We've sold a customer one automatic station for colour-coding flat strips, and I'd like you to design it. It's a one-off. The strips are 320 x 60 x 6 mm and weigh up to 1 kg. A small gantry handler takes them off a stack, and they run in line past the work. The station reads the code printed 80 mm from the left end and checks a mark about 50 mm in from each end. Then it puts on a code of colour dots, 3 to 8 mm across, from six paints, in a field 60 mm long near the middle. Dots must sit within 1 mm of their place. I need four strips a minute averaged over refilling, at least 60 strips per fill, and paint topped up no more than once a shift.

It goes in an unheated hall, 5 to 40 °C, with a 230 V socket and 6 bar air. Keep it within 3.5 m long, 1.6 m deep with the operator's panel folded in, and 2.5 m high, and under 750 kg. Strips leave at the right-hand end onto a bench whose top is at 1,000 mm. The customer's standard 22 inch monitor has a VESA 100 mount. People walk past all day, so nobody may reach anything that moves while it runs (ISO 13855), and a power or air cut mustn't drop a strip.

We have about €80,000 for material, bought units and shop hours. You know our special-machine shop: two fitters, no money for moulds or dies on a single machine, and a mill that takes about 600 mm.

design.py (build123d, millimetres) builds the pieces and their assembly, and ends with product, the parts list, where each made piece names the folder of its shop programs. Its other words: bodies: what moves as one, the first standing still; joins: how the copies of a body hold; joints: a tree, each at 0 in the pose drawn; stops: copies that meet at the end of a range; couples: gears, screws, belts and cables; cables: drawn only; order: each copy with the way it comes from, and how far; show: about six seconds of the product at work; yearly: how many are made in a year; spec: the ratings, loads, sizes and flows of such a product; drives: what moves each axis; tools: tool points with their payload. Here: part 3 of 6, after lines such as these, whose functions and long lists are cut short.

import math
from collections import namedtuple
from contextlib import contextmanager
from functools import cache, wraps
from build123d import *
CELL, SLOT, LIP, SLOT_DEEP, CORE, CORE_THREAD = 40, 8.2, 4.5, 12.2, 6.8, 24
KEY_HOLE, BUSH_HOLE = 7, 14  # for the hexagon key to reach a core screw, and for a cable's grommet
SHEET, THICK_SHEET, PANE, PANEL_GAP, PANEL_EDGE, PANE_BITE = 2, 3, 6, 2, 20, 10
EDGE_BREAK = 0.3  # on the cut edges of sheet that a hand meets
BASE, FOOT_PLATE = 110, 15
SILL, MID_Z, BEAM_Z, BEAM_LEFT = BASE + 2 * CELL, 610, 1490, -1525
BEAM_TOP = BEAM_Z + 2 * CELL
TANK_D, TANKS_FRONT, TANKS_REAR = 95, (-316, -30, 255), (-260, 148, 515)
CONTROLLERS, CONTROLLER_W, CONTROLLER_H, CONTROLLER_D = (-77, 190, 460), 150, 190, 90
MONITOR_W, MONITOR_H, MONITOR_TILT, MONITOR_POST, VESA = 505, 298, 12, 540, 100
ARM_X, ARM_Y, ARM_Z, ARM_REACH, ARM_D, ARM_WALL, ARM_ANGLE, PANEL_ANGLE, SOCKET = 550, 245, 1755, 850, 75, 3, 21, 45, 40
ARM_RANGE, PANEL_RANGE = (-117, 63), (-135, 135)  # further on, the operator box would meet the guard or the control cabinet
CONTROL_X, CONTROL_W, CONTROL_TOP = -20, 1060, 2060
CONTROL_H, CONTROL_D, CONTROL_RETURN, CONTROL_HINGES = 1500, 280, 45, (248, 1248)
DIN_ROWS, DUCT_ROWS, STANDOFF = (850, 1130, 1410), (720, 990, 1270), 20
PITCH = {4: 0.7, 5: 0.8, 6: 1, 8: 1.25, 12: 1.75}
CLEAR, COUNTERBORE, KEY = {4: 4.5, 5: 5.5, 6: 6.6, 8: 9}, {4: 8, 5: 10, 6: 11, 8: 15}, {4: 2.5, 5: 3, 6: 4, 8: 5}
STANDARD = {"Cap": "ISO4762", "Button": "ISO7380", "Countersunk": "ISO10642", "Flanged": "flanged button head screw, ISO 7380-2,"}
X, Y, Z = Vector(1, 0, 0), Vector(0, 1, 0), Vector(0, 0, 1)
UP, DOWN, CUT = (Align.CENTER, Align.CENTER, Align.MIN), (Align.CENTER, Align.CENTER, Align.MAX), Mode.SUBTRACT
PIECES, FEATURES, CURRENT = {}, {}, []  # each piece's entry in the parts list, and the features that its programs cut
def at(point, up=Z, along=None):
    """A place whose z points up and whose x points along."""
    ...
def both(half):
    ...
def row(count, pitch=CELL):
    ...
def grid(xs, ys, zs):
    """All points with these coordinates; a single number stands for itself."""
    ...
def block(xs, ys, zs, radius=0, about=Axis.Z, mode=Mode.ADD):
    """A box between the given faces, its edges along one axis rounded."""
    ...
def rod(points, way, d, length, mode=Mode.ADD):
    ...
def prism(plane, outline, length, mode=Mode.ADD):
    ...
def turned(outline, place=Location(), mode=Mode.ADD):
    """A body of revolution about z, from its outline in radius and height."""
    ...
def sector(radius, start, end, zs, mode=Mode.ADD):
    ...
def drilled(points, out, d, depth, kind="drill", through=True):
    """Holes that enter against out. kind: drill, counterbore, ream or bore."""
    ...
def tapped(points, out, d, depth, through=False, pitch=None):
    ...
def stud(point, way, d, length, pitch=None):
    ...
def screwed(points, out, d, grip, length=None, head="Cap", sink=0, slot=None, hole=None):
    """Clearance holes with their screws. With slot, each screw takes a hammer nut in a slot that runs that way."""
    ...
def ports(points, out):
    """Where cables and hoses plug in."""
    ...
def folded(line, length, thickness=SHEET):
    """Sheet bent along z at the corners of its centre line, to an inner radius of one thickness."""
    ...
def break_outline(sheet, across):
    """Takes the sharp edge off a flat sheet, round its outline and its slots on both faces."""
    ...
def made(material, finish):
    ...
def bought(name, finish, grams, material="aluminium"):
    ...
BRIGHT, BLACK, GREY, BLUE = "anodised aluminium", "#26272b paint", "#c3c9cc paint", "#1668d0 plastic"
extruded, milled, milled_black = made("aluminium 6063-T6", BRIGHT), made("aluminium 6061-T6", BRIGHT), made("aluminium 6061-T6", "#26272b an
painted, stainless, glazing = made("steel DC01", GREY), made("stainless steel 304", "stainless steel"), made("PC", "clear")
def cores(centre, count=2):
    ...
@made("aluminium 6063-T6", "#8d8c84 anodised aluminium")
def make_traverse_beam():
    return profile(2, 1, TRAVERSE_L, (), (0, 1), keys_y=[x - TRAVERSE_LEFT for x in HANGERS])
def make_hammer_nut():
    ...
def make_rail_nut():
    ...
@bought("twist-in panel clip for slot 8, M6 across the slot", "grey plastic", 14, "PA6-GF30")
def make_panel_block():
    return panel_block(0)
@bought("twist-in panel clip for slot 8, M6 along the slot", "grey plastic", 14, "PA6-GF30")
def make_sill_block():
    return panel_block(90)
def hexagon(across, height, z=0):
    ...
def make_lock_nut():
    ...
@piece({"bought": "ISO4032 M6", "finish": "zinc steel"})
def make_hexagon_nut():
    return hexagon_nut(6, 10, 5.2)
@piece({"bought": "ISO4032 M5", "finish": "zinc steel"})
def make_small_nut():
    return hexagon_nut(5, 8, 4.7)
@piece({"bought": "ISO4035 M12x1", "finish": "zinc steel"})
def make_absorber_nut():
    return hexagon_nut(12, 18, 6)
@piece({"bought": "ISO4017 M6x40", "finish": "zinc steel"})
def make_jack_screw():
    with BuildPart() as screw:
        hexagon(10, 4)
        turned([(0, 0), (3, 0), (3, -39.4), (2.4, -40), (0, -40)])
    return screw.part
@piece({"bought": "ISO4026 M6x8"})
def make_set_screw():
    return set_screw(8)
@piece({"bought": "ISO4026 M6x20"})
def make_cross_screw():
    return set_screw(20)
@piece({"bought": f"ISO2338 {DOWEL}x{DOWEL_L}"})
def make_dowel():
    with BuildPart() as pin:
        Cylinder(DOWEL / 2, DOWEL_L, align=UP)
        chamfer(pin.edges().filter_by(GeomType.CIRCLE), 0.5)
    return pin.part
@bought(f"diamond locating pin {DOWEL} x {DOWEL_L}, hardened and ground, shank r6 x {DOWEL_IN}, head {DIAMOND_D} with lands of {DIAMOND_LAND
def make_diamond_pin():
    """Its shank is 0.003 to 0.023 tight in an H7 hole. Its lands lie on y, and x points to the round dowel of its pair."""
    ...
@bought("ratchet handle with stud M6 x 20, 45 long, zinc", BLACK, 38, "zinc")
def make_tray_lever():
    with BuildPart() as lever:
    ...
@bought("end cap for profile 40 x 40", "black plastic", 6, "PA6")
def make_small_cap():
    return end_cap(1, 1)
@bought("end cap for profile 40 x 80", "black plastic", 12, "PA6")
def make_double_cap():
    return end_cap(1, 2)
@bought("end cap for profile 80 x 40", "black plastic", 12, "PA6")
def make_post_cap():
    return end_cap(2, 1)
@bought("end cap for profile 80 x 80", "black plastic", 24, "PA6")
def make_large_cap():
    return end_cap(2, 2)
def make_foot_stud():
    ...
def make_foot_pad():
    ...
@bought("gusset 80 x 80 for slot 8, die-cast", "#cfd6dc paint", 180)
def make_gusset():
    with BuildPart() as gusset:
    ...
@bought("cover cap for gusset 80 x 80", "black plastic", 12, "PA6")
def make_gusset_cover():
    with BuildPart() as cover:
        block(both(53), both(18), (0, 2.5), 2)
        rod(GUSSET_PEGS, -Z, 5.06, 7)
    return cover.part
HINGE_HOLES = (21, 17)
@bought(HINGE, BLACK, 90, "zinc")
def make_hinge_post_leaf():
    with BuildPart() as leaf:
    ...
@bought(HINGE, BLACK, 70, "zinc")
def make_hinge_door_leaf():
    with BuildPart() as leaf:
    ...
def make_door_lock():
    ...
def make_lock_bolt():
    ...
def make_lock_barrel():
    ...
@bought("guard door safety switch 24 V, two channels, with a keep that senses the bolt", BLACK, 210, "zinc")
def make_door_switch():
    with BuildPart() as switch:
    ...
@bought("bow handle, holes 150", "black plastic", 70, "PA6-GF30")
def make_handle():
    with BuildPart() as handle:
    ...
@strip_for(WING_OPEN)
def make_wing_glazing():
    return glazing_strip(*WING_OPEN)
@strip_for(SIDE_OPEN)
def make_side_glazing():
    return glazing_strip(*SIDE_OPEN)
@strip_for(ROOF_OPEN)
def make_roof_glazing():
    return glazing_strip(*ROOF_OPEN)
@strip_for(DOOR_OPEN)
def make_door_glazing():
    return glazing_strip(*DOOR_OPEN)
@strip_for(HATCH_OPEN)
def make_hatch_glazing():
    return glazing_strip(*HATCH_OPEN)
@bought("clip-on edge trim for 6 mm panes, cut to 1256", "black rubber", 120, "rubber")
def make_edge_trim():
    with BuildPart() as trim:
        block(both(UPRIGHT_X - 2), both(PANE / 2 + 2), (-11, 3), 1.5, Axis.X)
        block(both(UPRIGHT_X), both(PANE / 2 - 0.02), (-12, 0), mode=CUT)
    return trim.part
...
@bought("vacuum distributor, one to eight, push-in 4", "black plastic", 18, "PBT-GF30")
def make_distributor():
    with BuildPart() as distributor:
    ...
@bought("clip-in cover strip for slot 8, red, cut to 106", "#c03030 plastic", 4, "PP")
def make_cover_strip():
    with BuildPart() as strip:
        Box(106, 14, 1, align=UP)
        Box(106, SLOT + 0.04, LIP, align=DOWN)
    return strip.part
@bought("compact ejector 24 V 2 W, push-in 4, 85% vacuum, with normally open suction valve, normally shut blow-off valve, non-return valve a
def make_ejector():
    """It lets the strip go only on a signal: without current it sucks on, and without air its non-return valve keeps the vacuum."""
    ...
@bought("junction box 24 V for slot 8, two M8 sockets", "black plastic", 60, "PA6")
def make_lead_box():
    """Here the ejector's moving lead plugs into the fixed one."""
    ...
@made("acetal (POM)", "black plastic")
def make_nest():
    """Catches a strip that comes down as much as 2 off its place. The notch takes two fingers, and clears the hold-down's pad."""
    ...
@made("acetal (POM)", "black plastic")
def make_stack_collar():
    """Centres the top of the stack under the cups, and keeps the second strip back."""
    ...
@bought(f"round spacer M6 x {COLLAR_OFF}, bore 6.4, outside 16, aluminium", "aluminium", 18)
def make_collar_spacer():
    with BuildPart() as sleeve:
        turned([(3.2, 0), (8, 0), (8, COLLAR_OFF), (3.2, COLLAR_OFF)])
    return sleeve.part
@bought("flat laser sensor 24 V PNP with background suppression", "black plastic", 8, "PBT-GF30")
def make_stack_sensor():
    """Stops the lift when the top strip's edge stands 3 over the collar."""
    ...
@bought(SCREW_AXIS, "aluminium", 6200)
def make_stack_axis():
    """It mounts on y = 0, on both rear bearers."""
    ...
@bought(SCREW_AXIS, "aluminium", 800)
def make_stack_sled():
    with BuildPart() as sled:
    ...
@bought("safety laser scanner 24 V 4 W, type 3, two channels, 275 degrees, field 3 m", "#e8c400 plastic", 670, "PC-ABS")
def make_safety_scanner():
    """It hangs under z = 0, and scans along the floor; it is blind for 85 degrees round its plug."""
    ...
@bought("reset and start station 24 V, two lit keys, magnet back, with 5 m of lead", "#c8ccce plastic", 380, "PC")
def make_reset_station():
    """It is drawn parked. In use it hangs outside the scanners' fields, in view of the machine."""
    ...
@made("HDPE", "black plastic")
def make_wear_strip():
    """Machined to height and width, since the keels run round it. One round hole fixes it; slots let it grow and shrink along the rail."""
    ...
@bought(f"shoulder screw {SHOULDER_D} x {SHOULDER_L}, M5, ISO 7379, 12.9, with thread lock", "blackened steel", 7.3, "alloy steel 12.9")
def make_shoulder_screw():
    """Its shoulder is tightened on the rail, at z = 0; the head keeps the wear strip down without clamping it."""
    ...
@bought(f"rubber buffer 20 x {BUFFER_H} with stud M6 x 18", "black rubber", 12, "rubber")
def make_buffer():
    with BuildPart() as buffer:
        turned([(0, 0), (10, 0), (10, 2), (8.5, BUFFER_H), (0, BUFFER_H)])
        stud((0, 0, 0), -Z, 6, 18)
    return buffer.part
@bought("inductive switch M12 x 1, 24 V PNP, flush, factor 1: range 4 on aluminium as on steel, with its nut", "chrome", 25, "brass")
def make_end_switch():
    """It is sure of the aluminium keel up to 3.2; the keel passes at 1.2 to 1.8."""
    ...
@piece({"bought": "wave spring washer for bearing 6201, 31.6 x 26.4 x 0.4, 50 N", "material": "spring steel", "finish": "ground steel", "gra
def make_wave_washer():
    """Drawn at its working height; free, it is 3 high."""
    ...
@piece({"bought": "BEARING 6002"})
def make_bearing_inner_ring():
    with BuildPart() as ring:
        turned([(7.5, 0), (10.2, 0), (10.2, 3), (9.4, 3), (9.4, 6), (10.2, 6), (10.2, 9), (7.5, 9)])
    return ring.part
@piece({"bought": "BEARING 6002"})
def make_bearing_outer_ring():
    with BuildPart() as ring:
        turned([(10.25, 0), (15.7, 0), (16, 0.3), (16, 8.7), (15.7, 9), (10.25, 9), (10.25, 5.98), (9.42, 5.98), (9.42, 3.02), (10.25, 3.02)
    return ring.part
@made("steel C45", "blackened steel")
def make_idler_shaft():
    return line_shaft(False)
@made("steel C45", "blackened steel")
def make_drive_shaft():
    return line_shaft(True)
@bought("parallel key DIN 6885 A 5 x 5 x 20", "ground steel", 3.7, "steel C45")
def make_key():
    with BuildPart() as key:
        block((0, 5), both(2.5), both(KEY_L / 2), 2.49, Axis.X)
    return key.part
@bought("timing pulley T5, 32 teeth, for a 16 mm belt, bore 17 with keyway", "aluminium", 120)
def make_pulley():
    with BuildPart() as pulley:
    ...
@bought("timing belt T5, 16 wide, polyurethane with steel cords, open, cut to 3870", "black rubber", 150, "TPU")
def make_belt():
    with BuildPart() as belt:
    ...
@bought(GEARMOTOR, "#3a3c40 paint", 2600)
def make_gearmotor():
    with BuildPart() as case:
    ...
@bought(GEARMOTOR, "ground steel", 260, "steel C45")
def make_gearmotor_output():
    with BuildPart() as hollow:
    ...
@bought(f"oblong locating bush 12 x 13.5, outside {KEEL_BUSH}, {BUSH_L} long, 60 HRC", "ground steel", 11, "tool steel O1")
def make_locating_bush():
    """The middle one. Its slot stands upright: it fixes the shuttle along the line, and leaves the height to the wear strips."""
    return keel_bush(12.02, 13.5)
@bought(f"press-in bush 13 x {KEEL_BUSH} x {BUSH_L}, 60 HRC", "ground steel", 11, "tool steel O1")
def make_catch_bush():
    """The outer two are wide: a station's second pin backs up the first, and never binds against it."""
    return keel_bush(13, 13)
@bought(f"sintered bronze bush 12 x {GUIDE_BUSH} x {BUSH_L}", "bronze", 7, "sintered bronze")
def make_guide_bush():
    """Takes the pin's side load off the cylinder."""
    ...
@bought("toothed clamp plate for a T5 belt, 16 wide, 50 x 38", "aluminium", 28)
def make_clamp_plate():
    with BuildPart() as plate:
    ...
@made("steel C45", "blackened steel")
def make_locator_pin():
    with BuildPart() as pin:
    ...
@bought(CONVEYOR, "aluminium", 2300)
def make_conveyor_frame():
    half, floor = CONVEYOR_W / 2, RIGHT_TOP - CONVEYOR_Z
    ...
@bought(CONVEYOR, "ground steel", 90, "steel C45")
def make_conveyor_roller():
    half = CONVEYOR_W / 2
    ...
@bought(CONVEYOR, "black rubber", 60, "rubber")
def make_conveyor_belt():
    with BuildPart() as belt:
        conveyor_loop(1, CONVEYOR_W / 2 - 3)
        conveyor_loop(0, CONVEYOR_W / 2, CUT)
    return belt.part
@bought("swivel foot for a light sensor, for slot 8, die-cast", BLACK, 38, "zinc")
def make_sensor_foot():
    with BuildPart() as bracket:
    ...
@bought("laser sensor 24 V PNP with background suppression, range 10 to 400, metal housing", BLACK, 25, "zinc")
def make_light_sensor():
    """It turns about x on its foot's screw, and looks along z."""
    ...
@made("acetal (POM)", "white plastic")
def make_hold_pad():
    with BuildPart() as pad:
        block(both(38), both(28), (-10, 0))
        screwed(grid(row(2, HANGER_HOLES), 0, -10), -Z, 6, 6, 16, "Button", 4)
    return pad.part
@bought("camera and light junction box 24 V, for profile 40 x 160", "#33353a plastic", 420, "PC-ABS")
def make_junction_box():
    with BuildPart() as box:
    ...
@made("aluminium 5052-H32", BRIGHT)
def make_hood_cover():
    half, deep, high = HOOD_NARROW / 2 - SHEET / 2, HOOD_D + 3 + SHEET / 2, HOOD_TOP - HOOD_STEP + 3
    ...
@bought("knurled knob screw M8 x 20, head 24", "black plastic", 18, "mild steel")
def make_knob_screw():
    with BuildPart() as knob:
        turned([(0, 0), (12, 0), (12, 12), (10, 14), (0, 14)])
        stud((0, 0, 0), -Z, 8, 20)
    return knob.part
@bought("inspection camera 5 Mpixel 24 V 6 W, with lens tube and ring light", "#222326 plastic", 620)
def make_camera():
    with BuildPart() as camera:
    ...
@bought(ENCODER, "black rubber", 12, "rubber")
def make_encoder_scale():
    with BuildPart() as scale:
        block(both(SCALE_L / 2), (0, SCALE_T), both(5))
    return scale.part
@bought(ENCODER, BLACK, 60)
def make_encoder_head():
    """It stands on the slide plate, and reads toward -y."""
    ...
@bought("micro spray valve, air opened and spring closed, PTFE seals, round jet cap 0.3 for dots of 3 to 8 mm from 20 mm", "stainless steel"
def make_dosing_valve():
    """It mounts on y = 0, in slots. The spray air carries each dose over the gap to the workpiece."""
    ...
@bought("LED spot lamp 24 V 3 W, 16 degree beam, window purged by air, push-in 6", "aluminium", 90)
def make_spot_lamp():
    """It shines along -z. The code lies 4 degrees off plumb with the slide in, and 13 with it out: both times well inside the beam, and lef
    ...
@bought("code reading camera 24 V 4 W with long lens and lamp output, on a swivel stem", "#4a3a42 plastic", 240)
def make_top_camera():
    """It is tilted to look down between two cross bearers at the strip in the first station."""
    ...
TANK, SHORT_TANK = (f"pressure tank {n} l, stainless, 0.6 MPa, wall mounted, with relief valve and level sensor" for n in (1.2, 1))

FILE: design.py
TANK_Y, TANK_DEEP, SHORT_DEEP = -TANK_D / 2 - 10, 142, 98  # from the rack rail's face and its slot


def tank(deep):
    r = TANK_D / 2
    with BuildPart() as vessel:
        turned([(0, 4 - deep), (r, 4 - deep), (r, 50), (r - 6, 62), (12, 88), (12, 98), (17, 100), (17, 106), (7, 106), (7, 118), (2, 118),
                (2, 14 - deep), (3, 14 - deep), (3, 100), (10.5, 100), (10.5, 87), (r - 7.3, 61), (r - 1.5, 49.5), (r - 1.5, 5.5 - deep), (0, 5.5 - deep)], Pos(0, TANK_Y))
        rod([(10, TANK_Y, 106)], Z, 7, 12)
        rod([(10, TANK_Y, 94)], Z, 3, 24, CUT)
        ports(grid((0, 10), TANK_Y, 118), Z)  # fluid, air
    return vessel.part


def tank_holder(deep, sensor, way):
    r = TANK_D / 2
    with BuildPart() as holder:
        block(both(70), (-6, 0), both(10))
        block(both(15), (-12, 0), both(10))
        rod([(0, TANK_Y, -deep)], Z, TANK_D + 9, deep + 10)
        rod([sensor], way, 12, 34)  # level sensor
        ports([Vector(sensor) + way * 34], way)
        rod([(0, TANK_Y, 4 - deep)], Z, TANK_D, deep + 10, CUT)
        if deep == TANK_DEEP:
            rod([(0, TANK_Y - r - 2, 28 - deep)], -Y, 20, 5, CUT)
        screwed(grid(both(61), -6, 0), -Y, 6, 6, slot=X)
    return holder.part


@bought(TANK, "stainless steel", 750, "stainless steel 304")
def make_tank():
    return tank(TANK_DEEP)


@bought(TANK, "#b4b4b6 paint", 640)
def make_tank_holder():
    return tank_holder(TANK_DEEP, (-TANK_D / 2, TANK_Y, 25 - TANK_DEEP), -X)


def tank_knob():
    with BuildPart() as knob:
        rod([(0, 0, 0)], -Y, 20, 9)
    return knob.part


@bought(TANK, "black plastic", 5, "PA6")
def make_tank_knob():
    return tank_knob()


@bought(SHORT_TANK, "stainless steel", 620, "stainless steel 304")
def make_short_tank():
    return tank(SHORT_DEEP)


@bought(SHORT_TANK, "#b4b4b6 paint", 480)
def make_short_tank_holder():
    return tank_holder(SHORT_DEEP, (-10, TANK_Y, -SHORT_DEEP), -Z)


REGULATOR = "air regulator valve 0.01 to 0.4 MPa, G1/8, wall mounted, with gauge 40"


@bought(REGULATOR, "#8e9094 paint", 130)
def make_regulator():
    with BuildPart() as body:
        block((-40, 15), (-2, 0), (-40, 10))
        block(both(17), (-38, -2), (-66, -26), 5)
        rod([(-30, -20, -50)], X, 11, 60)
        rod([(0, -38, -54)], -Y, 44, 20)
        rod([(0, -56, -54)], -Y, 39, 2, CUT)
        screwed([(-29, -2, 0)], -Y, 6, 2, slot=X)
        ports([(-30, -20, -50)], -X)
        ports([(30, -20, -50)], X)
        ports([(0, -2, -56)], Y)  # the supply runs on to the next
    return body.part


@bought(REGULATOR, "black plastic", 15, "PA6")
def make_regulator_knob():
    with BuildPart() as knob:
        turned([(0, -26), (17, -26), (17, -18), (13, -16), (13, 15), (11, 18), (0, 18)], Pos(0, -20))
    return knob.part


def dial(d):
    with BuildPart() as face:
        rod([(0, 0, 0)], -Y, d, 1)
        with Locations([Rot(0, a, 0) * Pos(0, -1, d / 2 - 4) for a in row(11, 27)]):
            Box(0.8, 0.6, 4, mode=CUT)  # ticks
        block(both(0.7), (-1.6, -1), (-4, d / 2 - 7))  # pointer
    return face.part


@bought(REGULATOR, "white plastic", 5, "PC")
def make_regulator_dial():
    return dial(39)


@bought("proportional pressure valve 24 V 4 W, 0 to 6 bar", "black plastic", 330, "PBT-GF30")
def make_pressure_valve():
    with BuildPart() as valve:
        block((-10, 35), both(10), (-6, 0))
        block(both(10), both(10), (-45, -6))
        block(both(24), (-19, 25), (-122, -45), 3)
        screwed([(25, 0, -6)], -Z, 6, 6, slot=X)
        ports(grid(0, (-8, 3, 14), -122), -Z)  # plug, air in, air out
    return valve.part


SERVICE = "air service unit G1/4: lockable valve, filter regulator, branch, soft-start dump valve 24 V, pressure switch"
SERVICE_MODULES = row(5, 52)


@bought(SERVICE, "#b0b2b4 paint", 1500)
def make_service_unit():
    with BuildPart() as unit:
        block(both(130), (-46, 0), (-16, 31))
        for x in SERVICE_MODULES:
            block((x - 24, x + 24), (-52, 0), (-20, 35), 4)
        turned([(0, -20), (21, -20), (21, -125), (14, -140), (8, -142), (0, -142)], Pos(SERVICE_MODULES[1], -27))  # filter bowl
        for zs in ((-62, -36), (-120, -84)):
            block([SERVICE_MODULES[1] + x for x in both(4)], (-50, -45), zs, 3.9, Axis.Y, CUT)  # sight slits
        rod([(SERVICE_MODULES[3], -27, -20)], -Z, 38, 18)
        rod([(SERVICE_MODULES[4], -27, -20)], -Z, 14, 42)
        block([SERVICE_MODULES[4] + x for x in both(14)], (-41, -13), (-92, -62), 3)  # pressure switch
        rod([(-130, -27, 8)], -X, 18, 30)
        rod([(-130, -27, 8)], -X, 36, 10)  # inlet flange
        branch = Vector(sum(SERVICE_MODULES[1:3]) / 2, -8, 31)  # ahead of the dump valve
        rod([branch], Z, 9, 12)
        rod([(SERVICE_MODULES[1], -52, 2)], -Y, 50, 20)
        rod([(SERVICE_MODULES[1], -70, 2)], -Y, 44, 2, CUT)
        screwed(grid((SERVICE_MODULES[0], SERVICE_MODULES[3]), -52, 0), -Y, 6, 40, sink=12, slot=X)
        ports([(-150, -27, 17)], Z)
        ports(grid(130, -34, (-6, 16)), X)
        ports([(SERVICE_MODULES[4], -30, 35), branch + Z * 12], Z)
        ports([(SERVICE_MODULES[4], -27, -92)], -Z)
    return unit.part


@bought(SERVICE, BLUE, 25, "acetal (POM)")
def make_service_knob():
    with BuildPart() as knob:
        turned([(0, 0), (23, 0), (22, 54), (19, 58), (0, 58)])
    return knob.part


@bought(SERVICE, BLUE, 18, "acetal (POM)")
def make_shut_off_knob():
    with BuildPart() as knob:
        Cylinder(23, 18, align=UP)
        block(both(23), both(7), (18, 42), 5)
    return knob.part


@bought(SERVICE, BLUE, 2, "acetal (POM)")
def make_drain_knob():
    with BuildPart() as knob:
        turned([(0, 0), (8, 0), (8, -5), (3, -14), (3, -18), (0, -18)])
    return knob.part


@bought(SERVICE, "black plastic", 60, "PA6")
def make_dump_coil():
    with BuildPart() as coil:
        Cylinder(22, 10, align=UP)
        block(both(14), both(14), (10, 48), 3)
        ports([(0, 0, 48)], Z)
    return coil.part


@bought(SERVICE, "white plastic", 6, "PC")
def make_service_dial():
    return dial(44)


TERMINAL_PORTS = [x - 14 for x in row(12, 9.5)]


@bought("valve terminal, six double valves 24 V 1 W, push-in 6, with fieldbus node and 12 IO-Link sockets", "#a9abae plastic", 1400, "PBT-GF30")
def make_valve_terminal():
    with BuildPart() as terminal:
        block(both(100), both(12), (0, 6))
        block(both(82), (-26, 34), (0, 96))
        for x in TERMINAL_PORTS:
            block((x - 4, x + 4), (-32, -26), (8, 90))
            rod(grid(x, -32, (30, 44)), Y, 4, 1.5, CUT)  # manual overrides
        block((44, 57), (-33, -26), (2, 96))  # supply plate with its two exhausts
        for zs in ((12, 40), (54, 82)):
            block((47, 54), (-33, -29), zs, 3.4, Axis.Y, CUT)
        block((59, 82), (-34, -26), (0, 96))
        rod(grid(TERMINAL_PORTS, 0, 96), Z, 9.3, 10)
        rod([(66, 0, 96)], Z, 18, 24)
        screwed(grid(both(91), 0, 6), Z, 6, 6, slot=X)
        ports([*grid(TERMINAL_PORTS, 0, 106), (66, 0, 120)], Z)  # outlets, fieldbus
        ports([(66, 34, 30), *grid(TERMINAL_PORTS, 34, 60)], Y)  # air supply, inputs
    return terminal.part


@bought("valve block, two 5/2 valves 24 V 1 W, push-in 4, and a supply plate, push-in 8 and 6, upright", "#b5b7b9 plastic", 480, "PBT-GF30")
def make_handler_valves():
    with BuildPart() as valves:
        block(both(15), both(45), (0, 6))
        for x in row(3, 18):
            block((x - 8.5, x + 8.5), both(25), (6, 130))
        block(both(26), both(22), (0, 100))
        rod(grid(row(3, 18), 0, 130), Z, 11, 22)
        screwed(grid(0, both(36), 6), Z, 6, 6, slot=Y)
        ports(grid(row(3, 18), 0, 152), Z)  # the lift's two lines, air on
        ports(grid(both(18), -25, 115), -Y)  # the traverse's two lines
        ports(grid((-18, 0), 25, 115), Y)  # plug, air in
    return valves.part


@bought("sensor distributor 24 V, eight M8 sockets", "black plastic", 170, "PA6")
def make_sensor_box():
    with BuildPart() as box:
        block(both(68), both(15), (0, 20), 4)
        rod(grid(row(8, 13), 15, 10), Y, 9, 4)
        ports(grid(row(8, 13), 19, 10), Y)
        ports([(68, 0, 10)], X)
        screwed(grid(both(58), 0, 20), Z, 6, 10, sink=10, slot=X)
    return box.part


@bought("amplifier for three level sensors, 24 V 2 W, IO-Link, in a twin housing", "#74787a plastic", 260, "PC-ABS")
def make_level_amplifier():
    """It mounts on y = 0."""
    with BuildPart() as box:
        block(both(58), (-34, 0), (-14, 44))
        for xs in ((-56, -2), (2, 56)):
            block(xs, (-40, -34), (-12, 42), 3, Axis.Y)
        block(both(60), (-42, 0), (44, 47))
        screwed(grid(both(45), -40, 0), -Y, 6, 10, sink=30, slot=X)
        ports(grid(row(4, 20), -20, -14), -Z)
    return box.part


def duct(long, screws, **fixing):
    """Slotted trunking 40 x 60 with its lid; its back is y = 0."""
    with BuildPart() as trunking:
        block(both(long / 2), (-40, 0), (-15, 45))
        block(both(long / 2), (-38, -2), (-13, 43), mode=CUT)
        with Locations(grid(row(int(long / 20) - 1, 20), -39, 27)):
            Box(8, 2, 26, mode=CUT)
        screwed(grid(screws, -40, 0), -Y, grip=2, head="Button", sink=38, **fixing)
    return trunking.part


@bought("slotted cable duct 40 x 60, cut to 1140", "#b8bcc0 plastic", 560, "PVC")
def make_front_duct():
    return duct(1140, row(3, 450), d=6, slot=X)


# ---------------------------------------------------------------- Controls

DOSER = "dosing controller 24 V 20 W for two spray valves, each with opening air and regulated spray air, keypad, display and an encoder input to fire by position"
DOSER_SCREWS = grid(both(60), 0, (20, CONTROLLER_H - 20))
DOSER_PLUGS = [100 + z for z in row(6, 22)]


@milled
def make_controller_plate():
    with BuildPart() as plate:
        block(both(CONTROLLER_W / 2 - 2), (-6, 0), (2, CONTROLLER_H - 2), 3, Axis.Y)
        for z in (13, CONTROLLER_H - 30):
            block(both(CONTROLLER_W / 2 + 35), (-6, 0), (z - 11, z + 11), 3, Axis.Y)
        screwed(grid(both(CONTROLLER_W / 2 + 22), -6, 13), -Y, 6, 6, slot=X)
        drilled(grid(both(CONTROLLER_W / 2 + 22), -6, CONTROLLER_H - 30), -Y, 8, 6)  # for cable ties
        screwed(DOSER_SCREWS, Y, 5, 5.8, 16, "Countersunk", 0.2)
    return plate.part

@bought(DOSER, "#d6d3c6 paint", 950)
def make_controller():
    with BuildPart() as housing:
        block(both(CONTROLLER_W / 2), (-CONTROLLER_D, 0), (0, CONTROLLER_H), 4, Axis.Y)
        block(both(CONTROLLER_W / 2 - 3), (3 - CONTROLLER_D, -3), (3, CONTROLLER_H - 3), mode=CUT)
        block(both(35), (-CONTROLLER_D, -10), (126, 147), mode=CUT)  # window of the display
        rod(DOSER_SCREWS, -Y, 12, 40)
        rod(grid(CONTROLLER_W / 2, -45, DOSER_PLUGS), X, 14, 28)
        tapped(DOSER_SCREWS, Y, 5, 14)
        ports(grid(CONTROLLER_W / 2 + 28, -45, DOSER_PLUGS), X)  # plug, air, opening air of two valves, their spray air
    return housing.part


@bought(DOSER, "green plastic", 140, "FR4")
def make_controller_board():
    with BuildPart() as board:
        block(both(68), (-41.6, -40), (10, CONTROLLER_H - 10))
        for x, z, w, h, t in ((0, 110, 14, 14, 2), (-40, 55, 9, 14, 16), (-15, 55, 9, 14, 16), (56, 100, 6, 55, 12), (0, 155, 28, 3, 9)):
            block((x - w, x + w), (-41.6 - t, -41.6), (z - h, z + h))
    return board.part


@bought(DOSER, "#a3a4a8 plastic", 20, "PET")
def make_controller_keypad():
    with BuildPart() as keypad:
        block(both(60), (-CONTROLLER_D - 1, -CONTROLLER_D), (55, 170), 3, Axis.Y)
        block((-38, 38), (-CONTROLLER_D - 1, -CONTROLLER_D), (123, 150), mode=CUT)
        with Locations(grid((-45, -27, -9, 20, 42), -CONTROLLER_D - 1.4, (68, 82, 96, 110))):
            Box(12, 0.8, 9)
    return keypad.part


@bought(DOSER, "#8fae7c plastic", 4, "glass")
def make_controller_display():
    with BuildPart() as display:
        block((-38, 38), (-CONTROLLER_D - 0.8, -CONTROLLER_D), (123, 150))
    return display.part


TILT = math.radians(MONITOR_TILT)
BRACKET_OUT, BRACKET_LEG = 36, 135
VESA_MIDDLE = Vector(BRACKET_OUT - 72 * math.sin(TILT), -72 * math.cos(TILT), 0)
VESA_OUT, VESA_UP = Vector(math.cos(TILT), -math.sin(TILT), 0), Vector(math.sin(TILT), math.cos(TILT), 0)


@made("mild steel S235", BLACK)
def make_monitor_bracket():
    """x points away from the post, y up; the leg carries VESA 100."""
    foot = (BRACKET_OUT - BRACKET_LEG * math.sin(TILT), -BRACKET_LEG * math.cos(TILT))
    with BuildPart() as bracket:
        folded([(THICK_SHEET / 2, 38), (THICK_SHEET / 2, 0), (BRACKET_OUT, 0), foot], VESA + 24, THICK_SHEET)
        screwed(grid(THICK_SHEET, 24, cores(VESA / 2 + 12)), X, 6, THICK_SHEET, head="Button", slot=Y)
        screwed([VESA_MIDDLE - VESA_OUT * THICK_SHEET / 2 + VESA_UP * v + Z * z for v in both(VESA / 2) for z in (12, VESA + 12)], -VESA_OUT, 4, THICK_SHEET, 12, "Button")
    return bracket.part


MONITOR = "monitor 22 inch, 24 V 25 W, VESA 100"


@bought(MONITOR, "#141416 plastic", 2500, "ABS")
def make_monitor():
    with BuildPart() as housing:
        block(both(MONITOR_W / 2), (-42, -22), both(MONITOR_H / 2), 4, Axis.Y)
        block(both(170), (-22, 0), (-100, 62), 15, Axis.Y)
        block(both(MONITOR_W / 2 - 16), (-42, -38), (20 - MONITOR_H / 2, MONITOR_H / 2 - 16), mode=CUT)
        tapped(grid(both(VESA / 2), 0, both(VESA / 2)), Y, 4, 11)
        ports(grid((60, 45), -11, -100), -Z)  # video, 24 V
    return housing.part


@bought(MONITOR, "#0c0d10 plastic", 620, "glass")
def make_monitor_screen():
    with BuildPart() as screen:
        block(both(MONITOR_W / 2 - 18), (-40, -38), (22 - MONITOR_H / 2, MONITOR_H / 2 - 18))
    return screen.part


STOP_BOX = "emergency stop station 76 x 76, 40 mm head, 2 NC"


@bought(STOP_BOX, "#e8b400 plastic", 130, "PC")
def make_stop_box():
    with BuildPart() as box:
        block(both(38), (-56, 0), both(38), 5, Axis.Y)
        rod([(0, -28, -38)], -Z, 16, 16)
        screwed(grid(10, -56, both(29)), -Y, 6, 6, sink=50, slot=Z)
        ports([(0, -28, -54)], -Z)
    return box.part


def mushroom():
    with BuildPart() as button:
        turned([(0, 0), (13, 0), (13, 16), (20, 18), (20, 26), (14, 31), (0, 33)], at((0, 0, 0), -Y))
    return button.part


@bought(STOP_BOX, "#d8281c plastic", 30, "PC")
def make_stop_button():
    return mushroom()


SWIVEL_SCREWS, SWIVEL_KEY, PIN_IN, PIN_HOLE = (20, 52), 30, 14, 6.2  # two cross screws pin each tube in its socket
SWIVEL_BORE, SPIGOTS, BACKING_T = 64, (70, 100), 10
ARM_SWIVEL, PANEL_SWIVEL = (f"hollow torque hinge for support arm 75, plain bearings, seal, stops at {b - a} degrees" for a, b in (ARM_RANGE, PANEL_RANGE))


def swivel_flange(low, high, screw, length):
    """The tube's key stands at 0 degrees, and runs from low to high in the flange's groove."""
    with BuildPart() as flange:
        turned([(25, 0), (64, 0), (64, 10), (48, 10), (46, 34), (37.55, 34), (37.55, 28), (42, 28), (42, 22), (37.55, 22), (37.55, 4), (25, 4)])
        sector(43, low - SWIVEL_KEY / 2, high + SWIVEL_KEY / 2, (11, 19), CUT)
        screwed(grid(both(SWIVEL_SCREWS[0]), both(SWIVEL_SCREWS[1]), 10), Z, screw, 10, length)
    return flange.part


def swivel_tube():
    top = ARM_Z - SOCKET - BEAM_TOP
    with BuildPart() as tube:
        turned([(0, 4), (37.5, 4), (37.5, 22.1), (41.8, 22.1), (41.8, 27.9), (37.5, 27.9), (37.5, top), (0, top)])
        sector(42.8, -SWIVEL_KEY / 2, SWIVEL_KEY / 2, (11.2, 18.8))
        Cylinder(SWIVEL_BORE / 2, top, align=UP, mode=CUT)
        drilled([(0, ARM_D / 2, top - PIN_IN)], Y, PIN_HOLE, ARM_D)
    return tube.part


@bought(ARM_SWIVEL, "#55595e paint", 520)
def make_arm_flange():
    return swivel_flange(*[a + ARM_ANGLE for a in ARM_RANGE], 8, 2 * CELL + 10 + BACKING_T)


@made("mild steel S235", "blackened steel")
def make_backing_plate():
    """Takes the arm's four bolts under the beam."""
    with BuildPart() as plate:
        block(both(CELL), both(SWIVEL_SCREWS[1] + 14), (-BACKING_T, 0), 4)
        drilled([(0, 0, 0)], Z, 30, BACKING_T)
        tapped(grid(both(SWIVEL_SCREWS[0]), both(SWIVEL_SCREWS[1]), 0), Z, 8, BACKING_T, through=True)
    return plate.part


@bought(ARM_SWIVEL, "#c9cac4 paint", 480)
def make_arm_riser():
    return swivel_tube()


@bought(PANEL_SWIVEL, "#55595e paint", 520)
def make_panel_flange():
    return swivel_flange(*[a + ARM_ANGLE - PANEL_ANGLE for a in PANEL_RANGE], 6, 20)


@bought(PANEL_SWIVEL, "black plastic", 12, "PA6")
def make_brake_lever():
    """Sets the swivel's friction. It stands on the flange's hub."""
    with BuildPart() as lever:
        rod([(0, -46, 26)], -Y, 13, 14)
        prism(Plane.YZ.offset(-3.5), [(-52, 26), (-60, 26), (-63, 68), (-58, 68)], 7)
        turned([(0, 10), (48, 10), (46, 34), (0, 34)], mode=CUT)
    return lever.part


@bought(PANEL_SWIVEL, "#c9cac4 paint", 480)
def make_panel_drop():
    return swivel_tube()


ELBOW_D, ELBOW_SCREWS = 91, [(0, -SOCKET - PIN_IN), (SOCKET + PIN_IN, 0)]


ELBOW, ELBOW_SLANT, ELBOW_LID = "cast elbow for support arm 75 with inner spigots and slanted cover", Plane((-19, 0, 0), x_dir=Y, z_dir=Z - X), 3
ELBOW_CLAMPS = [((-ARM_D / 2, 0, -SOCKET - PIN_IN), -X), ((SOCKET + PIN_IN, 0, -ARM_D / 2), -Z)]  # where a set screw presses each tube on its spigot, the way that the load takes it


@bought(ELBOW, "#b3b1a6 paint", 1150)
def make_elbow():
    with BuildPart() as elbow:
        rod([(0, 0, -68)], Z, ELBOW_D, 140)
        rod([(10, 0, 0)], X, ELBOW_D - 1, 58)
        split(bisect_by=ELBOW_SLANT.offset(-ELBOW_LID), keep=Keep.BOTTOM)
        for way, bore, length in zip((-Z, X), (SWIVEL_BORE - 0.2, ARM_D - 2 * ARM_WALL - 0.4), SPIGOTS):
            place, r, socket = at(way * SOCKET, way), bore / 2, ARM_D / 2 + 0.4
            turned([(0, 0), (socket, 0), (socket, 27), (socket + 1, 28), (0, 28)], place, CUT)
            turned([(0, 0), (r, 0), (r, length - 3), (r - 1.5, length), (0, length)], place)
            rod([way * SOCKET], way, 46, length, CUT)
        rod([(-10, 0, -SOCKET - 10)], (X + Z).normalized(), 36, 85, CUT)  # cable way
        for s in both(1):
            tapped([(x, s * ELBOW_D / 2, z) for x, z in ELBOW_SCREWS], Y * s, 6, 24, through=True)
        for point, out in ELBOW_CLAMPS:
            tapped([Vector(point) + out * 8], out, 6, 8, through=True)
    return elbow.part


@bought(ELBOW, "#cfcdc0 paint", 60)
def make_elbow_cover():
    with BuildPart() as cover:
        rod([(0, 0, -68)], Z, ELBOW_D - 4, 140)
        split(bisect_by=ELBOW_SLANT, keep=Keep.BOTTOM)
        split(bisect_by=ELBOW_SLANT.offset(-ELBOW_LID), keep=Keep.TOP)
    return cover.part


@made("aluminium 6063-T6", "#c9cac4 paint")
def make_arm_tube():
    with BuildPart() as tube:
        with BuildSketch():
            Circle(ARM_D / 2)
            Circle(ARM_D / 2 - ARM_WALL, mode=CUT)
        extrude(amount=ARM_REACH - 2 * SOCKET)
        for s in both(1):
            drilled(grid(s * ARM_D / 2, 0, (PIN_IN, ARM_REACH - 2 * SOCKET - PIN_IN)), X * s, PIN_HOLE, ARM_WALL + 1)
    return tube.part


OPERATOR = "operator terminal 24 V 18 W: 9 inch touch display, emergency stop 2 NC, acknowledge key and key switch"
OPERATOR_W, OPERATOR_D, OPERATOR_H, OPERATOR_KEYS = 290, 190, 350, -295


@bought(OPERATOR, "#c8ccce paint", 4200)
def make_operator_box():
    with BuildPart() as box:
        block(both(OPERATOR_W / 2), both(OPERATOR_D / 2), (-OPERATOR_H, 0), 6)
        block(both(OPERATOR_W / 2 - 3), both(OPERATOR_D / 2 - 3), (3 - OPERATOR_H, -14), 4, mode=CUT)
        for xs in ((-OPERATOR_W / 2, 1.5 - OPERATOR_W / 2), (OPERATOR_W / 2 - 1.5, OPERATOR_W / 2)):  # seam of the rear door, and its hinge screws
            block(xs, (OPERATOR_D / 2 - 21, OPERATOR_D / 2 - 18), (-OPERATOR_H, 0), mode=CUT)
            rod(grid(xs[0], OPERATOR_D / 2 - 19.5, (-10, 10 - OPERATOR_H)), X, 10, 1.5, CUT)
        for zs in ((-OPERATOR_H, 1.5 - OPERATOR_H), (-1.5, 0)):
            block(both(OPERATOR_W / 2), (OPERATOR_D / 2 - 21, OPERATOR_D / 2 - 18), zs, mode=CUT)
        ports([(0, 3 - OPERATOR_D / 2, -150)], Y)
        drilled([(0, 0, 0)], Z, 50, 14)
        tapped(grid(both(SWIVEL_SCREWS[0]), both(SWIVEL_SCREWS[1]), 0), Z, 6, 14, through=True)
    return box.part


@bought(OPERATOR, "#a09e96 paint", 1900)
def make_operator_front():
    with BuildPart() as front:
        block(both(OPERATOR_W / 2 - 6), (-4, 0), (-OPERATOR_H, 0))
        for xs in ((-OPERATOR_W / 2, 36 - OPERATOR_W / 2), (OPERATOR_W / 2 - 36, OPERATOR_W / 2)):
            block(xs, (-26, 0), (-OPERATOR_H - 3, 3), 9)
        block(both(95), (-9, -4), (-238, -22), 5, Axis.Y)
        block(both(85), (-9, -6), (-228, -60), mode=CUT)
        with Locations(grid(60, -9, [z - 41 for z in row(5, 6)])):
            Box(44, 4, 3, mode=CUT)  # grille of the sounder
    return front.part


@bought(OPERATOR, "#5a4038 plastic", 140, "glass")
def make_touch_screen():
    with BuildPart() as screen:
        block(both(83), (-8, -6), (-226, -62))
    return screen.part


@bought(OPERATOR, "#e8b400 plastic", 8, "PC")
def make_stop_collar():
    with BuildPart() as collar:
        rod([(0, 0, 0)], -Y, 60, 3)
    return collar.part


@bought(OPERATOR, "#e04818 plastic", 30, "PC")
def make_panel_stop_button():
    return mushroom()


@bought(OPERATOR, "black plastic", 30, "PC")
def make_panel_key():
    with BuildPart() as key:
        turned([(0, 0), (15, 0), (15, 12), (11, 12), (11, 20), (0, 20)], at((0, 0, 0), -Y))
    return key.part


@bought(OPERATOR, "chrome", 8, "brass")
def make_switch_key():
    with BuildPart() as key:
        block(both(1.2), (-22, 0), both(4))
        block(both(1.2), (-24, -6), both(11), 6, Axis.X)
    return key.part


# ---------------------------------------------------------------- Control cabinet

CONTROL_LOW = CONTROL_TOP - CONTROL_H
SHELL_Z, SHELL_H, DOOR_X = CONTROL_LOW + SHEET, CONTROL_H - 2 * SHEET, CONTROL_W / 2 - CONTROL_RETURN - 1
PLATE_Y, PLATE_SCREWS = SHEET + STANDOFF, grid(both(400), 0, (MID_Z + 20, BEAM_Z + 60))
HINGE_SCREWS = [h + z for h in CONTROL_HINGES for z in both(HINGE_HOLES[1])]
WALL_ENTRIES, FLOOR_ENTRIES, ENTRY_Z = (-57, 210), row(3, 300), 1640
LATCH_X, LATCH_UP, SWITCH_AT, EARTH_AT = 90, 22, Vector(-CONTROL_W / 2, 170, 740), Vector(CONTROL_W / 2, 150, 160)
TUBE_W, TUBE_D, TUBE_WALL, TUBE_IN, SEAL_W, SEAL_FREE, SEAL_FITTED = 15, 30, 2, 32, 12, 14, 10
LEAF_W, LEAF_H, REBATE, REBATE_Y = DOOR_X - SEAL_FITTED / 2, SHELL_H - 8, (100, 20), CONTROL_D - SHEET - TUBE_D - SEAL_FITTED
ENTRY_D, ENTRY_RING, LIP_OUT, DOOR_EARTH = 50, 17, 26, (110, 400)
LATCH_HOLES, LATCH_TURN, CAM_L, CAM_Y, CAM_Z, CAM_RAMP, CAM_NOSE, CAM_SLOT = 96, 90, 36, (-18, 8), (4, 11), (16, 5), 7, 66
MEETING_END = REBATE[1] - (SHELL_H - LEAF_H) / 2 + 1  # the lip between the doors ends 1 inside the rebate's window
cabinet_sheet, cabinet_tube = made("steel DC01", "#d3d5d0 paint"), made("mild steel S235", "#d3d5d0 paint")


@cabinet_sheet
def make_cabinet_shell():
    x, near, far = CONTROL_W / 2 - SHEET / 2, SHEET / 2, CONTROL_D - SHEET / 2
    with BuildPart() as shell:
        folded([(-DOOR_X - 1, far), (-x, far), (-x, near), (x, near), (x, far), (DOOR_X + 1, far)], SHELL_H)
        chamfer(shell.edges().filter_by(Axis.Z).filter_by_position(Axis.X, -DOOR_X - 2, DOOR_X + 2), EDGE_BREAK)  # the jambs; top and bottom are welded
        screwed(grid(row(3, 400), SHEET, (MID_Z - 20 - SHELL_Z, BEAM_Z + 20 - SHELL_Z)), Y, 6, SHEET, head="Flanged", slot=X)
        drilled([(x, SHEET, z - SHELL_Z) for x, _, z in PLATE_SCREWS], Y, CLEAR[6], SHEET)
        drilled(grid(WALL_ENTRIES, SHEET, ENTRY_Z - SHELL_Z), Y, ENTRY_D, SHEET)
        drilled(grid(both(DOOR_X + HINGE_HOLES[0]), CONTROL_D, HINGE_SCREWS), Y, CLEAR[6], SHEET)
        drilled([SWITCH_AT], -X, 22.5, SHEET)
        screwed([EARTH_AT], X, 6, SHEET, 10, "Button")
    return shell.part


EYES = grid(both(CONTROL_W / 2 - 35), 60, THICK_SHEET)


def lipped_sheet(thickness):
    """Roof or floor. Its lip, outside the doors, takes the cams of their latches."""
    block(both(CONTROL_W / 2), (0, CONTROL_D + LIP_OUT), (0, thickness), 4)
    for x in both(LATCH_X):
        block((x - CAM_SLOT / 2, x + CAM_SLOT / 2), (CONTROL_D + CAM_Z[0] - 1, CONTROL_D + CAM_Z[1] + 0.2), (0, thickness), 1, mode=CUT)


@cabinet_sheet
def make_cabinet_roof():
    with BuildPart() as roof:
        lipped_sheet(THICK_SHEET)
        break_outline(roof, Axis.Z)
        drilled(EYES, Z, 13, THICK_SHEET)
    return roof.part


@cabinet_sheet
def make_cabinet_floor():
    with BuildPart() as floor:
        lipped_sheet(SHEET)
        break_outline(floor, Axis.Z)
        for x, d in zip(FLOOR_ENTRIES, (20.5, ENTRY_D, ENTRY_D)):
            drilled([(x, 150, SHEET)], Z, d, SHEET)
    return floor.part


@cabinet_sheet
def make_cabinet_rebate():
    """Welded in all round behind the doors; it carries their gasket."""
    with BuildPart() as rebate:
        block(both(CONTROL_W / 2 - SHEET), (-SHEET, 0), (0, SHELL_H))
        block(both(CONTROL_W / 2 - REBATE[0]), (-SHEET, 0), (REBATE[1], SHELL_H - REBATE[1]), 8, Axis.Y, CUT)
    return rebate.part


SEAL_SIZE = (2 * (DOOR_X - TUBE_IN) - TUBE_W, LEAF_H - TUBE_W)
SEAL = f"self-adhesive hollow D seal of EPDM foam {SEAL_W} x {SEAL_FREE}, 60 N a metre when pressed to {SEAL_FITTED}"  # its hollow is left off


@bought(f"{SEAL}, cut to {2 * sum(SEAL_SIZE):.0f}", "black rubber", 120, "foam")
def make_door_gasket():
    """Drawn free; the doors' frames press it to SEAL_FITTED."""
    with BuildPart() as gasket:
        Box(SEAL_SIZE[0] + SEAL_W, SEAL_SIZE[1] + SEAL_W, SEAL_FREE, align=UP)
        Box(SEAL_SIZE[0] - SEAL_W, SEAL_SIZE[1] - SEAL_W, SEAL_FREE, align=UP, mode=CUT)
    return gasket.part


@cabinet_sheet
def make_meeting_lip():
    """Welded along the left door's free edge. It reaches behind the right door, level with the rebate, so that door shuts last and presses the gasket face on."""
    deep = REBATE_Y - CONTROL_D - SHEET / 2
    with BuildPart() as lip:
        folded([(SHEET / 2, -12), (SHEET / 2, deep), (SEAL_FITTED + TUBE_W + 2, deep)], LEAF_H - 2 * MEETING_END)
    return lip.part


@bought(f"{SEAL}, cut to {SEAL_SIZE[1] - SEAL_W}", "black rubber", 40, "foam")
def make_meeting_gasket():
    with BuildPart() as gasket:
        Box(SEAL_W, SEAL_SIZE[1] - SEAL_W, SEAL_FREE, align=UP)
    return gasket.part


LATCH = f"surface cam latch, key operated, draws in {CAM_RAMP[1]}, 300 N, with a friction brake of 0.3 N m and stops at 0 and {LATCH_TURN} degrees"


@bought(LATCH, BLACK, 260, "zinc")
def make_cam_latch():
    """It mounts on z = 0, and x points to the cabinet's lip."""
    with BuildPart() as case:
        block((-24, 20), both(LATCH_HOLES / 2 + 10), (0, 22), 3)
        block((-21, 20), (CAM_Y[0] - 3, CAM_L + 3), (CAM_Z[0] - 0.1, CAM_Z[1] + 0.1), mode=CUT)
        rod([(0, 0, 0.9)], Z, 18.1, 22, CUT)
        sector(12.2, -15, LATCH_TURN + 15, (12.9, 19.1), CUT)
        screwed(grid(0, both(LATCH_HOLES / 2), 22), Z, 6, 10, sink=12)
    return case.part


@bought(LATCH, "chrome", 95, "steel C45")
def make_latch_cam():
    """Its ramp enters the lip's slot while the gaskets are still free, and draws the door in: 60 N, for 1 N m at the key."""
    (lead, back), (low, high), (run, rise) = CAM_Y, CAM_Z, CAM_RAMP
    with BuildPart() as cam:
        prism(Plane.YZ.offset(-9), [(lead, low), (back, low), (back, high), (lead + run, high), (lead, high - rise)], CAM_L + 9)
        prism(Plane.XZ.offset(-back), [(CAM_L - CAM_NOSE, high), (CAM_L, high), (CAM_L, high - rise)], back - lead, CUT)  # the ramp runs on round the nose
        rod([(0, 0, 1)], Z, 18, 23)
        sector(12, -15, 15, (13, 19))
        block(both(5), both(1), (18, 24), mode=CUT)  # for the key
    return cam.part


def door_tube(length):
    with BuildPart() as tube:
        with BuildSketch():
            RectangleRounded(TUBE_W, TUBE_D, 3)
            RectangleRounded(TUBE_W - 2 * TUBE_WALL, TUBE_D - 2 * TUBE_WALL, 3 - TUBE_WALL, mode=CUT)
        extrude(amount=length)
    return tube.part


@cabinet_tube
def make_door_upright():
    return door_tube(LEAF_H)


@cabinet_tube
def make_door_tie():
    return door_tube(LEAF_W - TUBE_IN - 2 * TUBE_W)


def cabinet_door(earth_z):
    """A flat leaf on a welded frame of tube, latched at both ends of its free edge. Its origin lies on the outer face, under the hinge line."""
    with BuildPart() as door:
        block((1, LEAF_W), (-SHEET, 0), (0, LEAF_H), 2, Axis.Y)
        break_outline(door, Axis.Y)
        drilled(grid(HINGE_HOLES[0], 0, [z - 4 for z in HINGE_SCREWS]), Y, CLEAR[6], SHEET)
        drilled(grid(DOOR_X - 50, 0, [LEAF_H / 2 + z for z in both(75)]), Y, CLEAR[6], SHEET)
        drilled(grid([DOOR_X - LATCH_X + x for x in row(2, LATCH_HOLES)], 0, (LATCH_UP, LEAF_H - LATCH_UP)), Y, CLEAR[6], SHEET)
        screwed([(DOOR_EARTH[0], 0, earth_z)], Y, 6, SHEET, 10, "Button")
    return door.part


@cabinet_sheet
def make_left_cabinet_door():
    return cabinet_door(DOOR_EARTH[1])


@cabinet_sheet
def make_right_cabinet_door():
    return cabinet_door(LEAF_H - DOOR_EARTH[1])


@bought("eye bolt DIN 580 M12", "zinc steel", 170, "mild steel")
def make_eye_bolt():
    with BuildPart() as eye:
        Cylinder(15, 8, align=UP)
        with Locations(at((0, 0, 27), X)):
            Torus(21, 6)
        stud((0, 0, 0), -Z, 12, 20)
    return eye.part


def entry_spot(k):
    """Where the k-th cable passes an entry plate."""
    return Vector(ENTRY_RING * (k > 0), 0, 0).rotate(Axis.Z, 40 * k)


def entry_plate(cables):
    """Each cable is pushed through a membrane of its own, which seals and grips it; 0 leaves one shut."""
    r = ENTRY_D / 2
    with BuildPart() as plate:
        turned([(0, -4), (r - 0.5, -4), (r + 0.8, 0), (r, 0), (r, SHEET), (r + 4, SHEET), (r + 4, 6), (0, 6)])
        for k, d in enumerate(cables):
            if d:
                rod([entry_spot(k) - Z * 4], Z, d + 0.1, 10, CUT)
    return plate.part


def entry_for(count):
    return bought(f"sealed cable entry grommet for a {ENTRY_D} mm hole, IP65, with strain relief, pierced for {count} cables", "grey rubber", 22, "rubber")


@entry_for(10)
def make_left_floor_entry():
    return entry_plate((5, 5, 4, 4, 5, 7, 4, 5, 6, 4))


@entry_for(10)
def make_right_floor_entry():
    return entry_plate((7, 5, 6, 4, 5, 6, 4, 6, 6, 5))


@entry_for(9)
def make_left_wall_entry():
    return entry_plate((7, 7, 5, 5, 6, 5, 6, 5, 5))


@entry_for(5)
def make_right_wall_entry():
    return entry_plate((10, 5, 5, 5, 4))


@entry_for(5)
def make_lower_panel_entry():
    return entry_plate((5, 0, 0, 0, 0, 7, 4, 5, 6))


@bought("rubber grommet for a 12 mm hole, bore 6", "black rubber", 1, "rubber")
def make_small_grommet():
    with BuildPart() as grommet:
        turned([(3, -3), (5.5, -3), (6.8, 0), (6, 0), (6, SHEET), (8, SHEET), (8, 4), (3, 4)])
    return grommet.part


@bought("cord grip M20 x 1.5 for cable 7 to 13, polyamide", "grey plastic", 9, "PA6")
def make_cord_grip():
    with BuildPart() as grip:
        hexagon(24, 5)
        turned([(0, 5), (11.5, 5), (11.5, 20), (8, 27), (0, 27)])
        stud((0, 0, 0), -Z, 20, 10, pitch=1.5)
        rod([(0, 0, -10)], Z, 10.2, 37, CUT)
    return grip.part


@bought("counter nut M20 x 1.5 for a cord grip, polyamide", "grey plastic", 2, "PA6")
def make_grip_nut():
    with BuildPart() as nut:
        hexagon(26, 6)
        tapped([(0, 0, 6)], Z, 20, 6, through=True, pitch=1.5)
    return nut.part


@bought("rubber grommet for a 14 mm hole in a 3 mm wall, bore 10.5", "black rubber", 0.7, "rubber")
def make_beam_grommet():
    with BuildPart() as grommet:
        turned([(5.25, -5), (6.5, -5), (7.45, -3), (BUSH_HOLE / 2, -3), (BUSH_HOLE / 2, 0), (9, 0), (9, 1.5), (5.25, 1.5)])
    return grommet.part


@bought("earth terminal M6, brass, toothed seat", "brass", 11, "brass")
def make_earth_terminal():
    with BuildPart() as terminal:
        block(both(8), both(7), (0, 8))
        tapped([(0, 0, 8)], Z, 6, 8, through=True)
        ports([(5.5, 0, 8)], Z)
    return terminal.part


@bought("earth terminal for slot 8, with teeth that cut through the anodising", "brass", 20, "brass")
def make_frame_earth():
    with BuildPart() as terminal:
        block((-8, 20), both(8), (0, 6))
        screwed([(0, 0, 6)], Z, 6, 6, slot=X)
        ports([(14, 0, 6)], Z)
    return terminal.part


@bought("main switch 230 V 16 A, two poles, for a 22.5 mm hole, with terminal covers", "grey plastic", 130, "PA6")
def make_isolator():
    with BuildPart() as switch:
        block(both(24), both(24), (0, 56), 3)
        tapped([(0, 0, 0)], -Z, 22, 12, pitch=1.5)
        ports(grid(both(12), both(12), 56), Z)
    return switch.part


@bought("rotary handle for the main switch, takes three padlocks", "#d8281c plastic", 45, "PA6")
def make_isolator_handle():
    with BuildPart() as handle:
        block(both(32), both(32), (0, 4), 4)
        Cylinder(24, 16, align=UP)
        block(both(24), both(6), (16, 34), 4)
        stud((0, 0, 0), -Z, 22, 12, pitch=1.5)
    return handle.part


@bought("hexagon standoff M6 x 20, male and female, steel", "zinc steel", 14, "mild steel")
def make_standoff():
    with BuildPart() as post:
        hexagon(10, STANDOFF)
        stud((0, 0, 0), -Z, 6, 12)
        tapped([(0, 0, STANDOFF)], Z, 6, 14)
    return post.part


@made("galvanised steel DX51D", "zinc steel")
def make_mounting_plate():
    with BuildPart() as plate:
        block(both(420), (0, 3), (MID_Z - CONTROL_LOW, BEAM_Z + 90 - CONTROL_LOW), 3, Axis.Y)
        screwed([(x, 3, z - CONTROL_LOW) for x, _, z in PLATE_SCREWS], Y, 6, 3, 12, "Button")
        drilled(grid(both(380), 3, [z - CONTROL_LOW for z in DIN_ROWS + DUCT_ROWS]), Y, CLEAR[5], 3)
    return plate.part


@bought("top-hat rail EN 60715, 35 x 7.5, cut to 800", "zinc steel", 270, "mild steel")
def make_hat_rail():
    with BuildPart() as rail:
        prism(Plane.YZ.offset(-400), [(y, s * z) for s in (1, -1) for y, z in [(0, 13.5), (6.5, 13.5), (6.5, 17.5), (7.5, 17.5), (7.5, 12.5), (1, 12.5)][::s]], 800)
        screwed(grid(both(380), 1, 0), Y, 5, 1, 10, "Button")
    return rail.part


@bought("slotted cable duct 40 x 60, cut to 800", "#8f9397 plastic", 390, "PVC")
def make_cabinet_duct():
    return duct(800, both(380), d=5, length=12)


def rail_device(width, height, depth, poles):
    """A housing that clips on the top-hat rail, with a row of terminals above and below."""
    with BuildPart() as device:
        block(both(width / 2), (3, 0.65 * depth), both(height / 2))
        block(both(width / 2), (3, depth), both(height / 2 - 16))
        block(both(width / 2), (3, 6.5), both(14), mode=CUT)
        block(both(width / 2), (6.5, 7.5), both(17.48), mode=CUT)
        terminals = grid(row(poles, width / poles), 0.65 * depth, both(height / 2 - 8))
        rod(terminals, -Y, 4, 5, CUT)
        ports(terminals, Y)
    return device.part


def on_rail(name, finish, grams):
    return bought(name + ", with rail clip", finish, grams, "PC-ABS")


@on_rail("circuit breakers 230 V, C6 A and three C4 A", "white plastic", 480)
def make_breakers():
    return rail_device(72, 85, 75, 4)


@on_rail("power supply 230 V to 24 V 15 A, 360 W, fused", "aluminium", 1100)
def make_power_supply():
    return rail_device(62, 125, 120, 4)


@on_rail("power supply 230 V to 24 V 20 A, 480 W, fused", "aluminium", 1500)
def make_motor_supply():
    return rail_device(86, 125, 125, 4)


@on_rail("safety relay 24 V, eight inputs of two channels, delayed outputs, manual reset", "#e8c400 plastic", 360)
def make_safety_relay():
    return rail_device(90, 100, 115, 12)


@on_rail("electronic circuit breaker 24 V, twelve channels of 1 to 6 A", "#4a545c plastic", 200)
def make_branch_fuses():
    return rail_device(70, 90, 80, 12)


@on_rail("contactor, coil 24 V, 20 A, mirror contacts", "#606468 plastic", 300)
def make_contactor():
    return rail_device(45, 80, 90, 4)


@on_rail("brushless servo drive 24 V, 10 A, 20 A peak", "#303236 plastic", 380)
def make_motor_drive():
    return rail_device(40, 120, 110, 5)


@on_rail("PLC 24 V 12 W, fieldbus master", "#4a545c plastic", 520)
def make_plc():
    return rail_device(130, 100, 80, 12)


@on_rail("input and output module 24 V, 16 in and 16 out of 0.5 A", "#4a545c plastic", 210)
def make_io_module():
    return rail_device(70, 100, 80, 8)


@on_rail("fanless vision computer 24 V 35 W", "#303236 plastic", 1900)
def make_vision_computer():
    return rail_device(190, 150, 90, 6)


@on_rail("row of 24 spring terminals 2.5 mm2, 24 A, earth included", "#9a9da0 plastic", 240)
def make_terminal_row():
    return rail_device(150, 62, 48, 24)


# ---------------------------------------------------------------- Assembly: each call places copies, and is a step of the order
# Set screws, locator pins and all screws on moving links go in with medium thread lock; so do those that bear on plastics, which get 1 N m only.

PLACES, COPIES, BODIES, JOINS, PORTS = {}, {}, {"frame": []}, [], {}
STEPS, MOVING, GROUPS = [[]], ["frame"], []
HINGES, BOLTS, CAMS = {}, {}, {}  # each door's first hinge, each bolt's door and lock, and each cam's door, place and latch

def name_copy(title, place, body=None):
    PLACES.setdefault(title, []).append(place)
    name, body = f"{title}-{len(PLACES[title])}", body or MOVING[-1]
    COPIES[name] = (title, place, body)
    PORTS[name] = [(body, (place * Pos(f.at)).position, turn(place, f.out)) for f in FEATURES.get(title, []) if f.kind == "port"]
    if body != "frame":
        BODIES.setdefault(body, []).append(name)
    return name


def step(names, way, travel, **how):
    STEPS[-1].append({"put": names, "from": [round(v, 6) for v in way], "travel": travel, **how})


def detour(*moves):
    """What was put last comes from further off, round what is in its way."""
    last = STEPS[-1][-1]
    first = Vector(last.pop("from")) * last.pop("travel")
    last["path"] = [list(move) for move in (first, *moves)]


@contextmanager
def group(way, travel):
    """What is put inside is built aside, and comes in as one."""
    STEPS.append([])
    yield
    GROUPS.append(f"sub-assembly {len(GROUPS) + 1}")
    steps = STEPS.pop()
    STEPS[-1].append({"group": GROUPS[-1], "steps": steps})
    step(["@" + GROUPS[-1]], way, travel)


@contextmanager
def body(name):
    MOVING.append(name)
    yield
    MOVING.pop()


def turn(place, way):
    return Vector((place * Pos(way)).position - place.position)


def put(make, place, way=Z, travel=100, on=None, join=None, **how):
    """One copy, without its screws; on and join name what it is joined to, and how."""
    make()
    name = name_copy(make.title, place)
    step([name], way, travel, **how)
    if on:
        JOINS.append([name, on, join])
    return name


def twist_in(make, place):
    """A hammer nut or panel clip goes through the slot's mouth and turns a quarter."""
    out = turn(place, Z)
    return put(make, place, out, 20, turn={"at": list(place.position), "axis": list(out), "angle": 90})


def screws(points, out, head, d, length, sink=0, on=None):
    title = f"{head} screw M{d}x{length}"
    PIECES[title] = {"bought": f"{STANDARD[head]} M{d}x{length}", "finish": "zinc steel"}
    if head == "Flanged":
        PIECES[title].update(material="mild steel", threads=[{"male": True, "d": d, "pitch": PITCH[d], "from": [0, 0, 0], "to": [0, 0, -length]}])
    step([name_copy(title, at(p, out), on) for p in points], out, length + sink + 5)


def fixings(make, place):
    """A piece's screws where it stands: seat, way out and feature."""
    make()
    return [((place * Pos(f.at)).position, turn(place, f.out), f) for f in FEATURES[make.title] if f.kind == "screw"]


def slot_nuts(make, place, on=None):
    with body(on or MOVING[-1]):
        for seat, out, f in fixings(make, place):
            if f.more["slot"]:
                twist_in(make_hammer_nut if f.size == 6 else make_rail_nut, at(seat - out * (f.more["grip"] + LIP), out, turn(place, f.more["slot"])))


def fasten(make, place, only=None, on=None):
    """Drives a piece's screws, or only those whose heads point one way."""
    sets = {}
    for seat, out, f in fixings(make, place):
        if only is None or out.dot(only) > 0.9:
            sets.setdefault((tuple(round(v, 9) for v in out), f.more["head"], f.size, f.depth, f.more["sink"]), []).append(seat)
    for (out, *screw), seats in sets.items():
        screws(seats, Vector(out), *screw, on=on)


def fit(make, place, way=None, travel=60, nuts=True, parts=(), moving=None, tight=True):
    """A piece with its hammer nuts and screws. parts: the other pieces of a bought unit, as make or (make, place);
    moving: the body of each of its pieces that isn't on the present one; tight: false if its screws come later."""
    members = [(make, place)] + [(m[0], place * m[1]) if isinstance(m, tuple) else (m, place) for m in parts]
    bodies = [(moving or {}).get(m) for m, _ in members]
    for (m, p), on in zip(members, bodies):
        m()
        if nuts:
            slot_nuts(m, p, on)
    names = [name_copy(m.title, p, on) for (m, p), on in zip(members, bodies)]
    step(names, way or [out for m, p in members for _, out, _ in fixings(m, p)][0], travel)
    for (m, p), on in zip(members * tight, bodies):
        fasten(m, p, on=on)
    return names[0]


def slide(make, place, way, travel):
    """A profile with its core screws started; their heads run along the slots of its neighbours."""
    with group(way, travel):
        return fit(make, place, Z)


def glaze(pane, strip, place, way, travel):
    with group(way, travel):
        put(pane, place)
        strip()
        STEPS[-1].append({"put": [name_copy(strip.title, place)], "in_place": "wound"})


def lock(place, bolt):
    BOLTS[bolt] = (MOVING[-1], place)
    fit(make_door_lock, place, travel=30, parts=[make_lock_barrel, make_lock_bolt], moving={make_lock_bolt: bolt})


def cap(make, bar, end):
    title, place, _ = COPIES[bar]
    length = FEATURES[title][0].depth
    seat = place * (Pos(0, 0, length) if end else Rot(180, 0, 0))
    put(make, seat, turn(seat, Z), 15, bar, "press")


def foot(plate, x, y, along=X):
    fit(plate, at((x, y, BASE), Z, along))
    with group(-Z, 40):
        fit(make_foot_stud, Pos(x, y, 0), Z, parts=[make_foot_pad])
        put(make_lock_nut, Pos(x, y, BASE - FOOT_PLATE - 10.8), Z, 50)


def profile_at(point):
    for name, (title, place, _) in COPIES.items():
        first = (FEATURES.get(title) or [None])[0]
        if first and first.kind == "section":
            p = (place.inverse() * Pos(point)).position
            if abs(p.X) < first.size[0] * CELL / 2 and abs(p.Y) < first.size[1] * CELL / 2 and 0 < p.Z < first.depth:
                return name
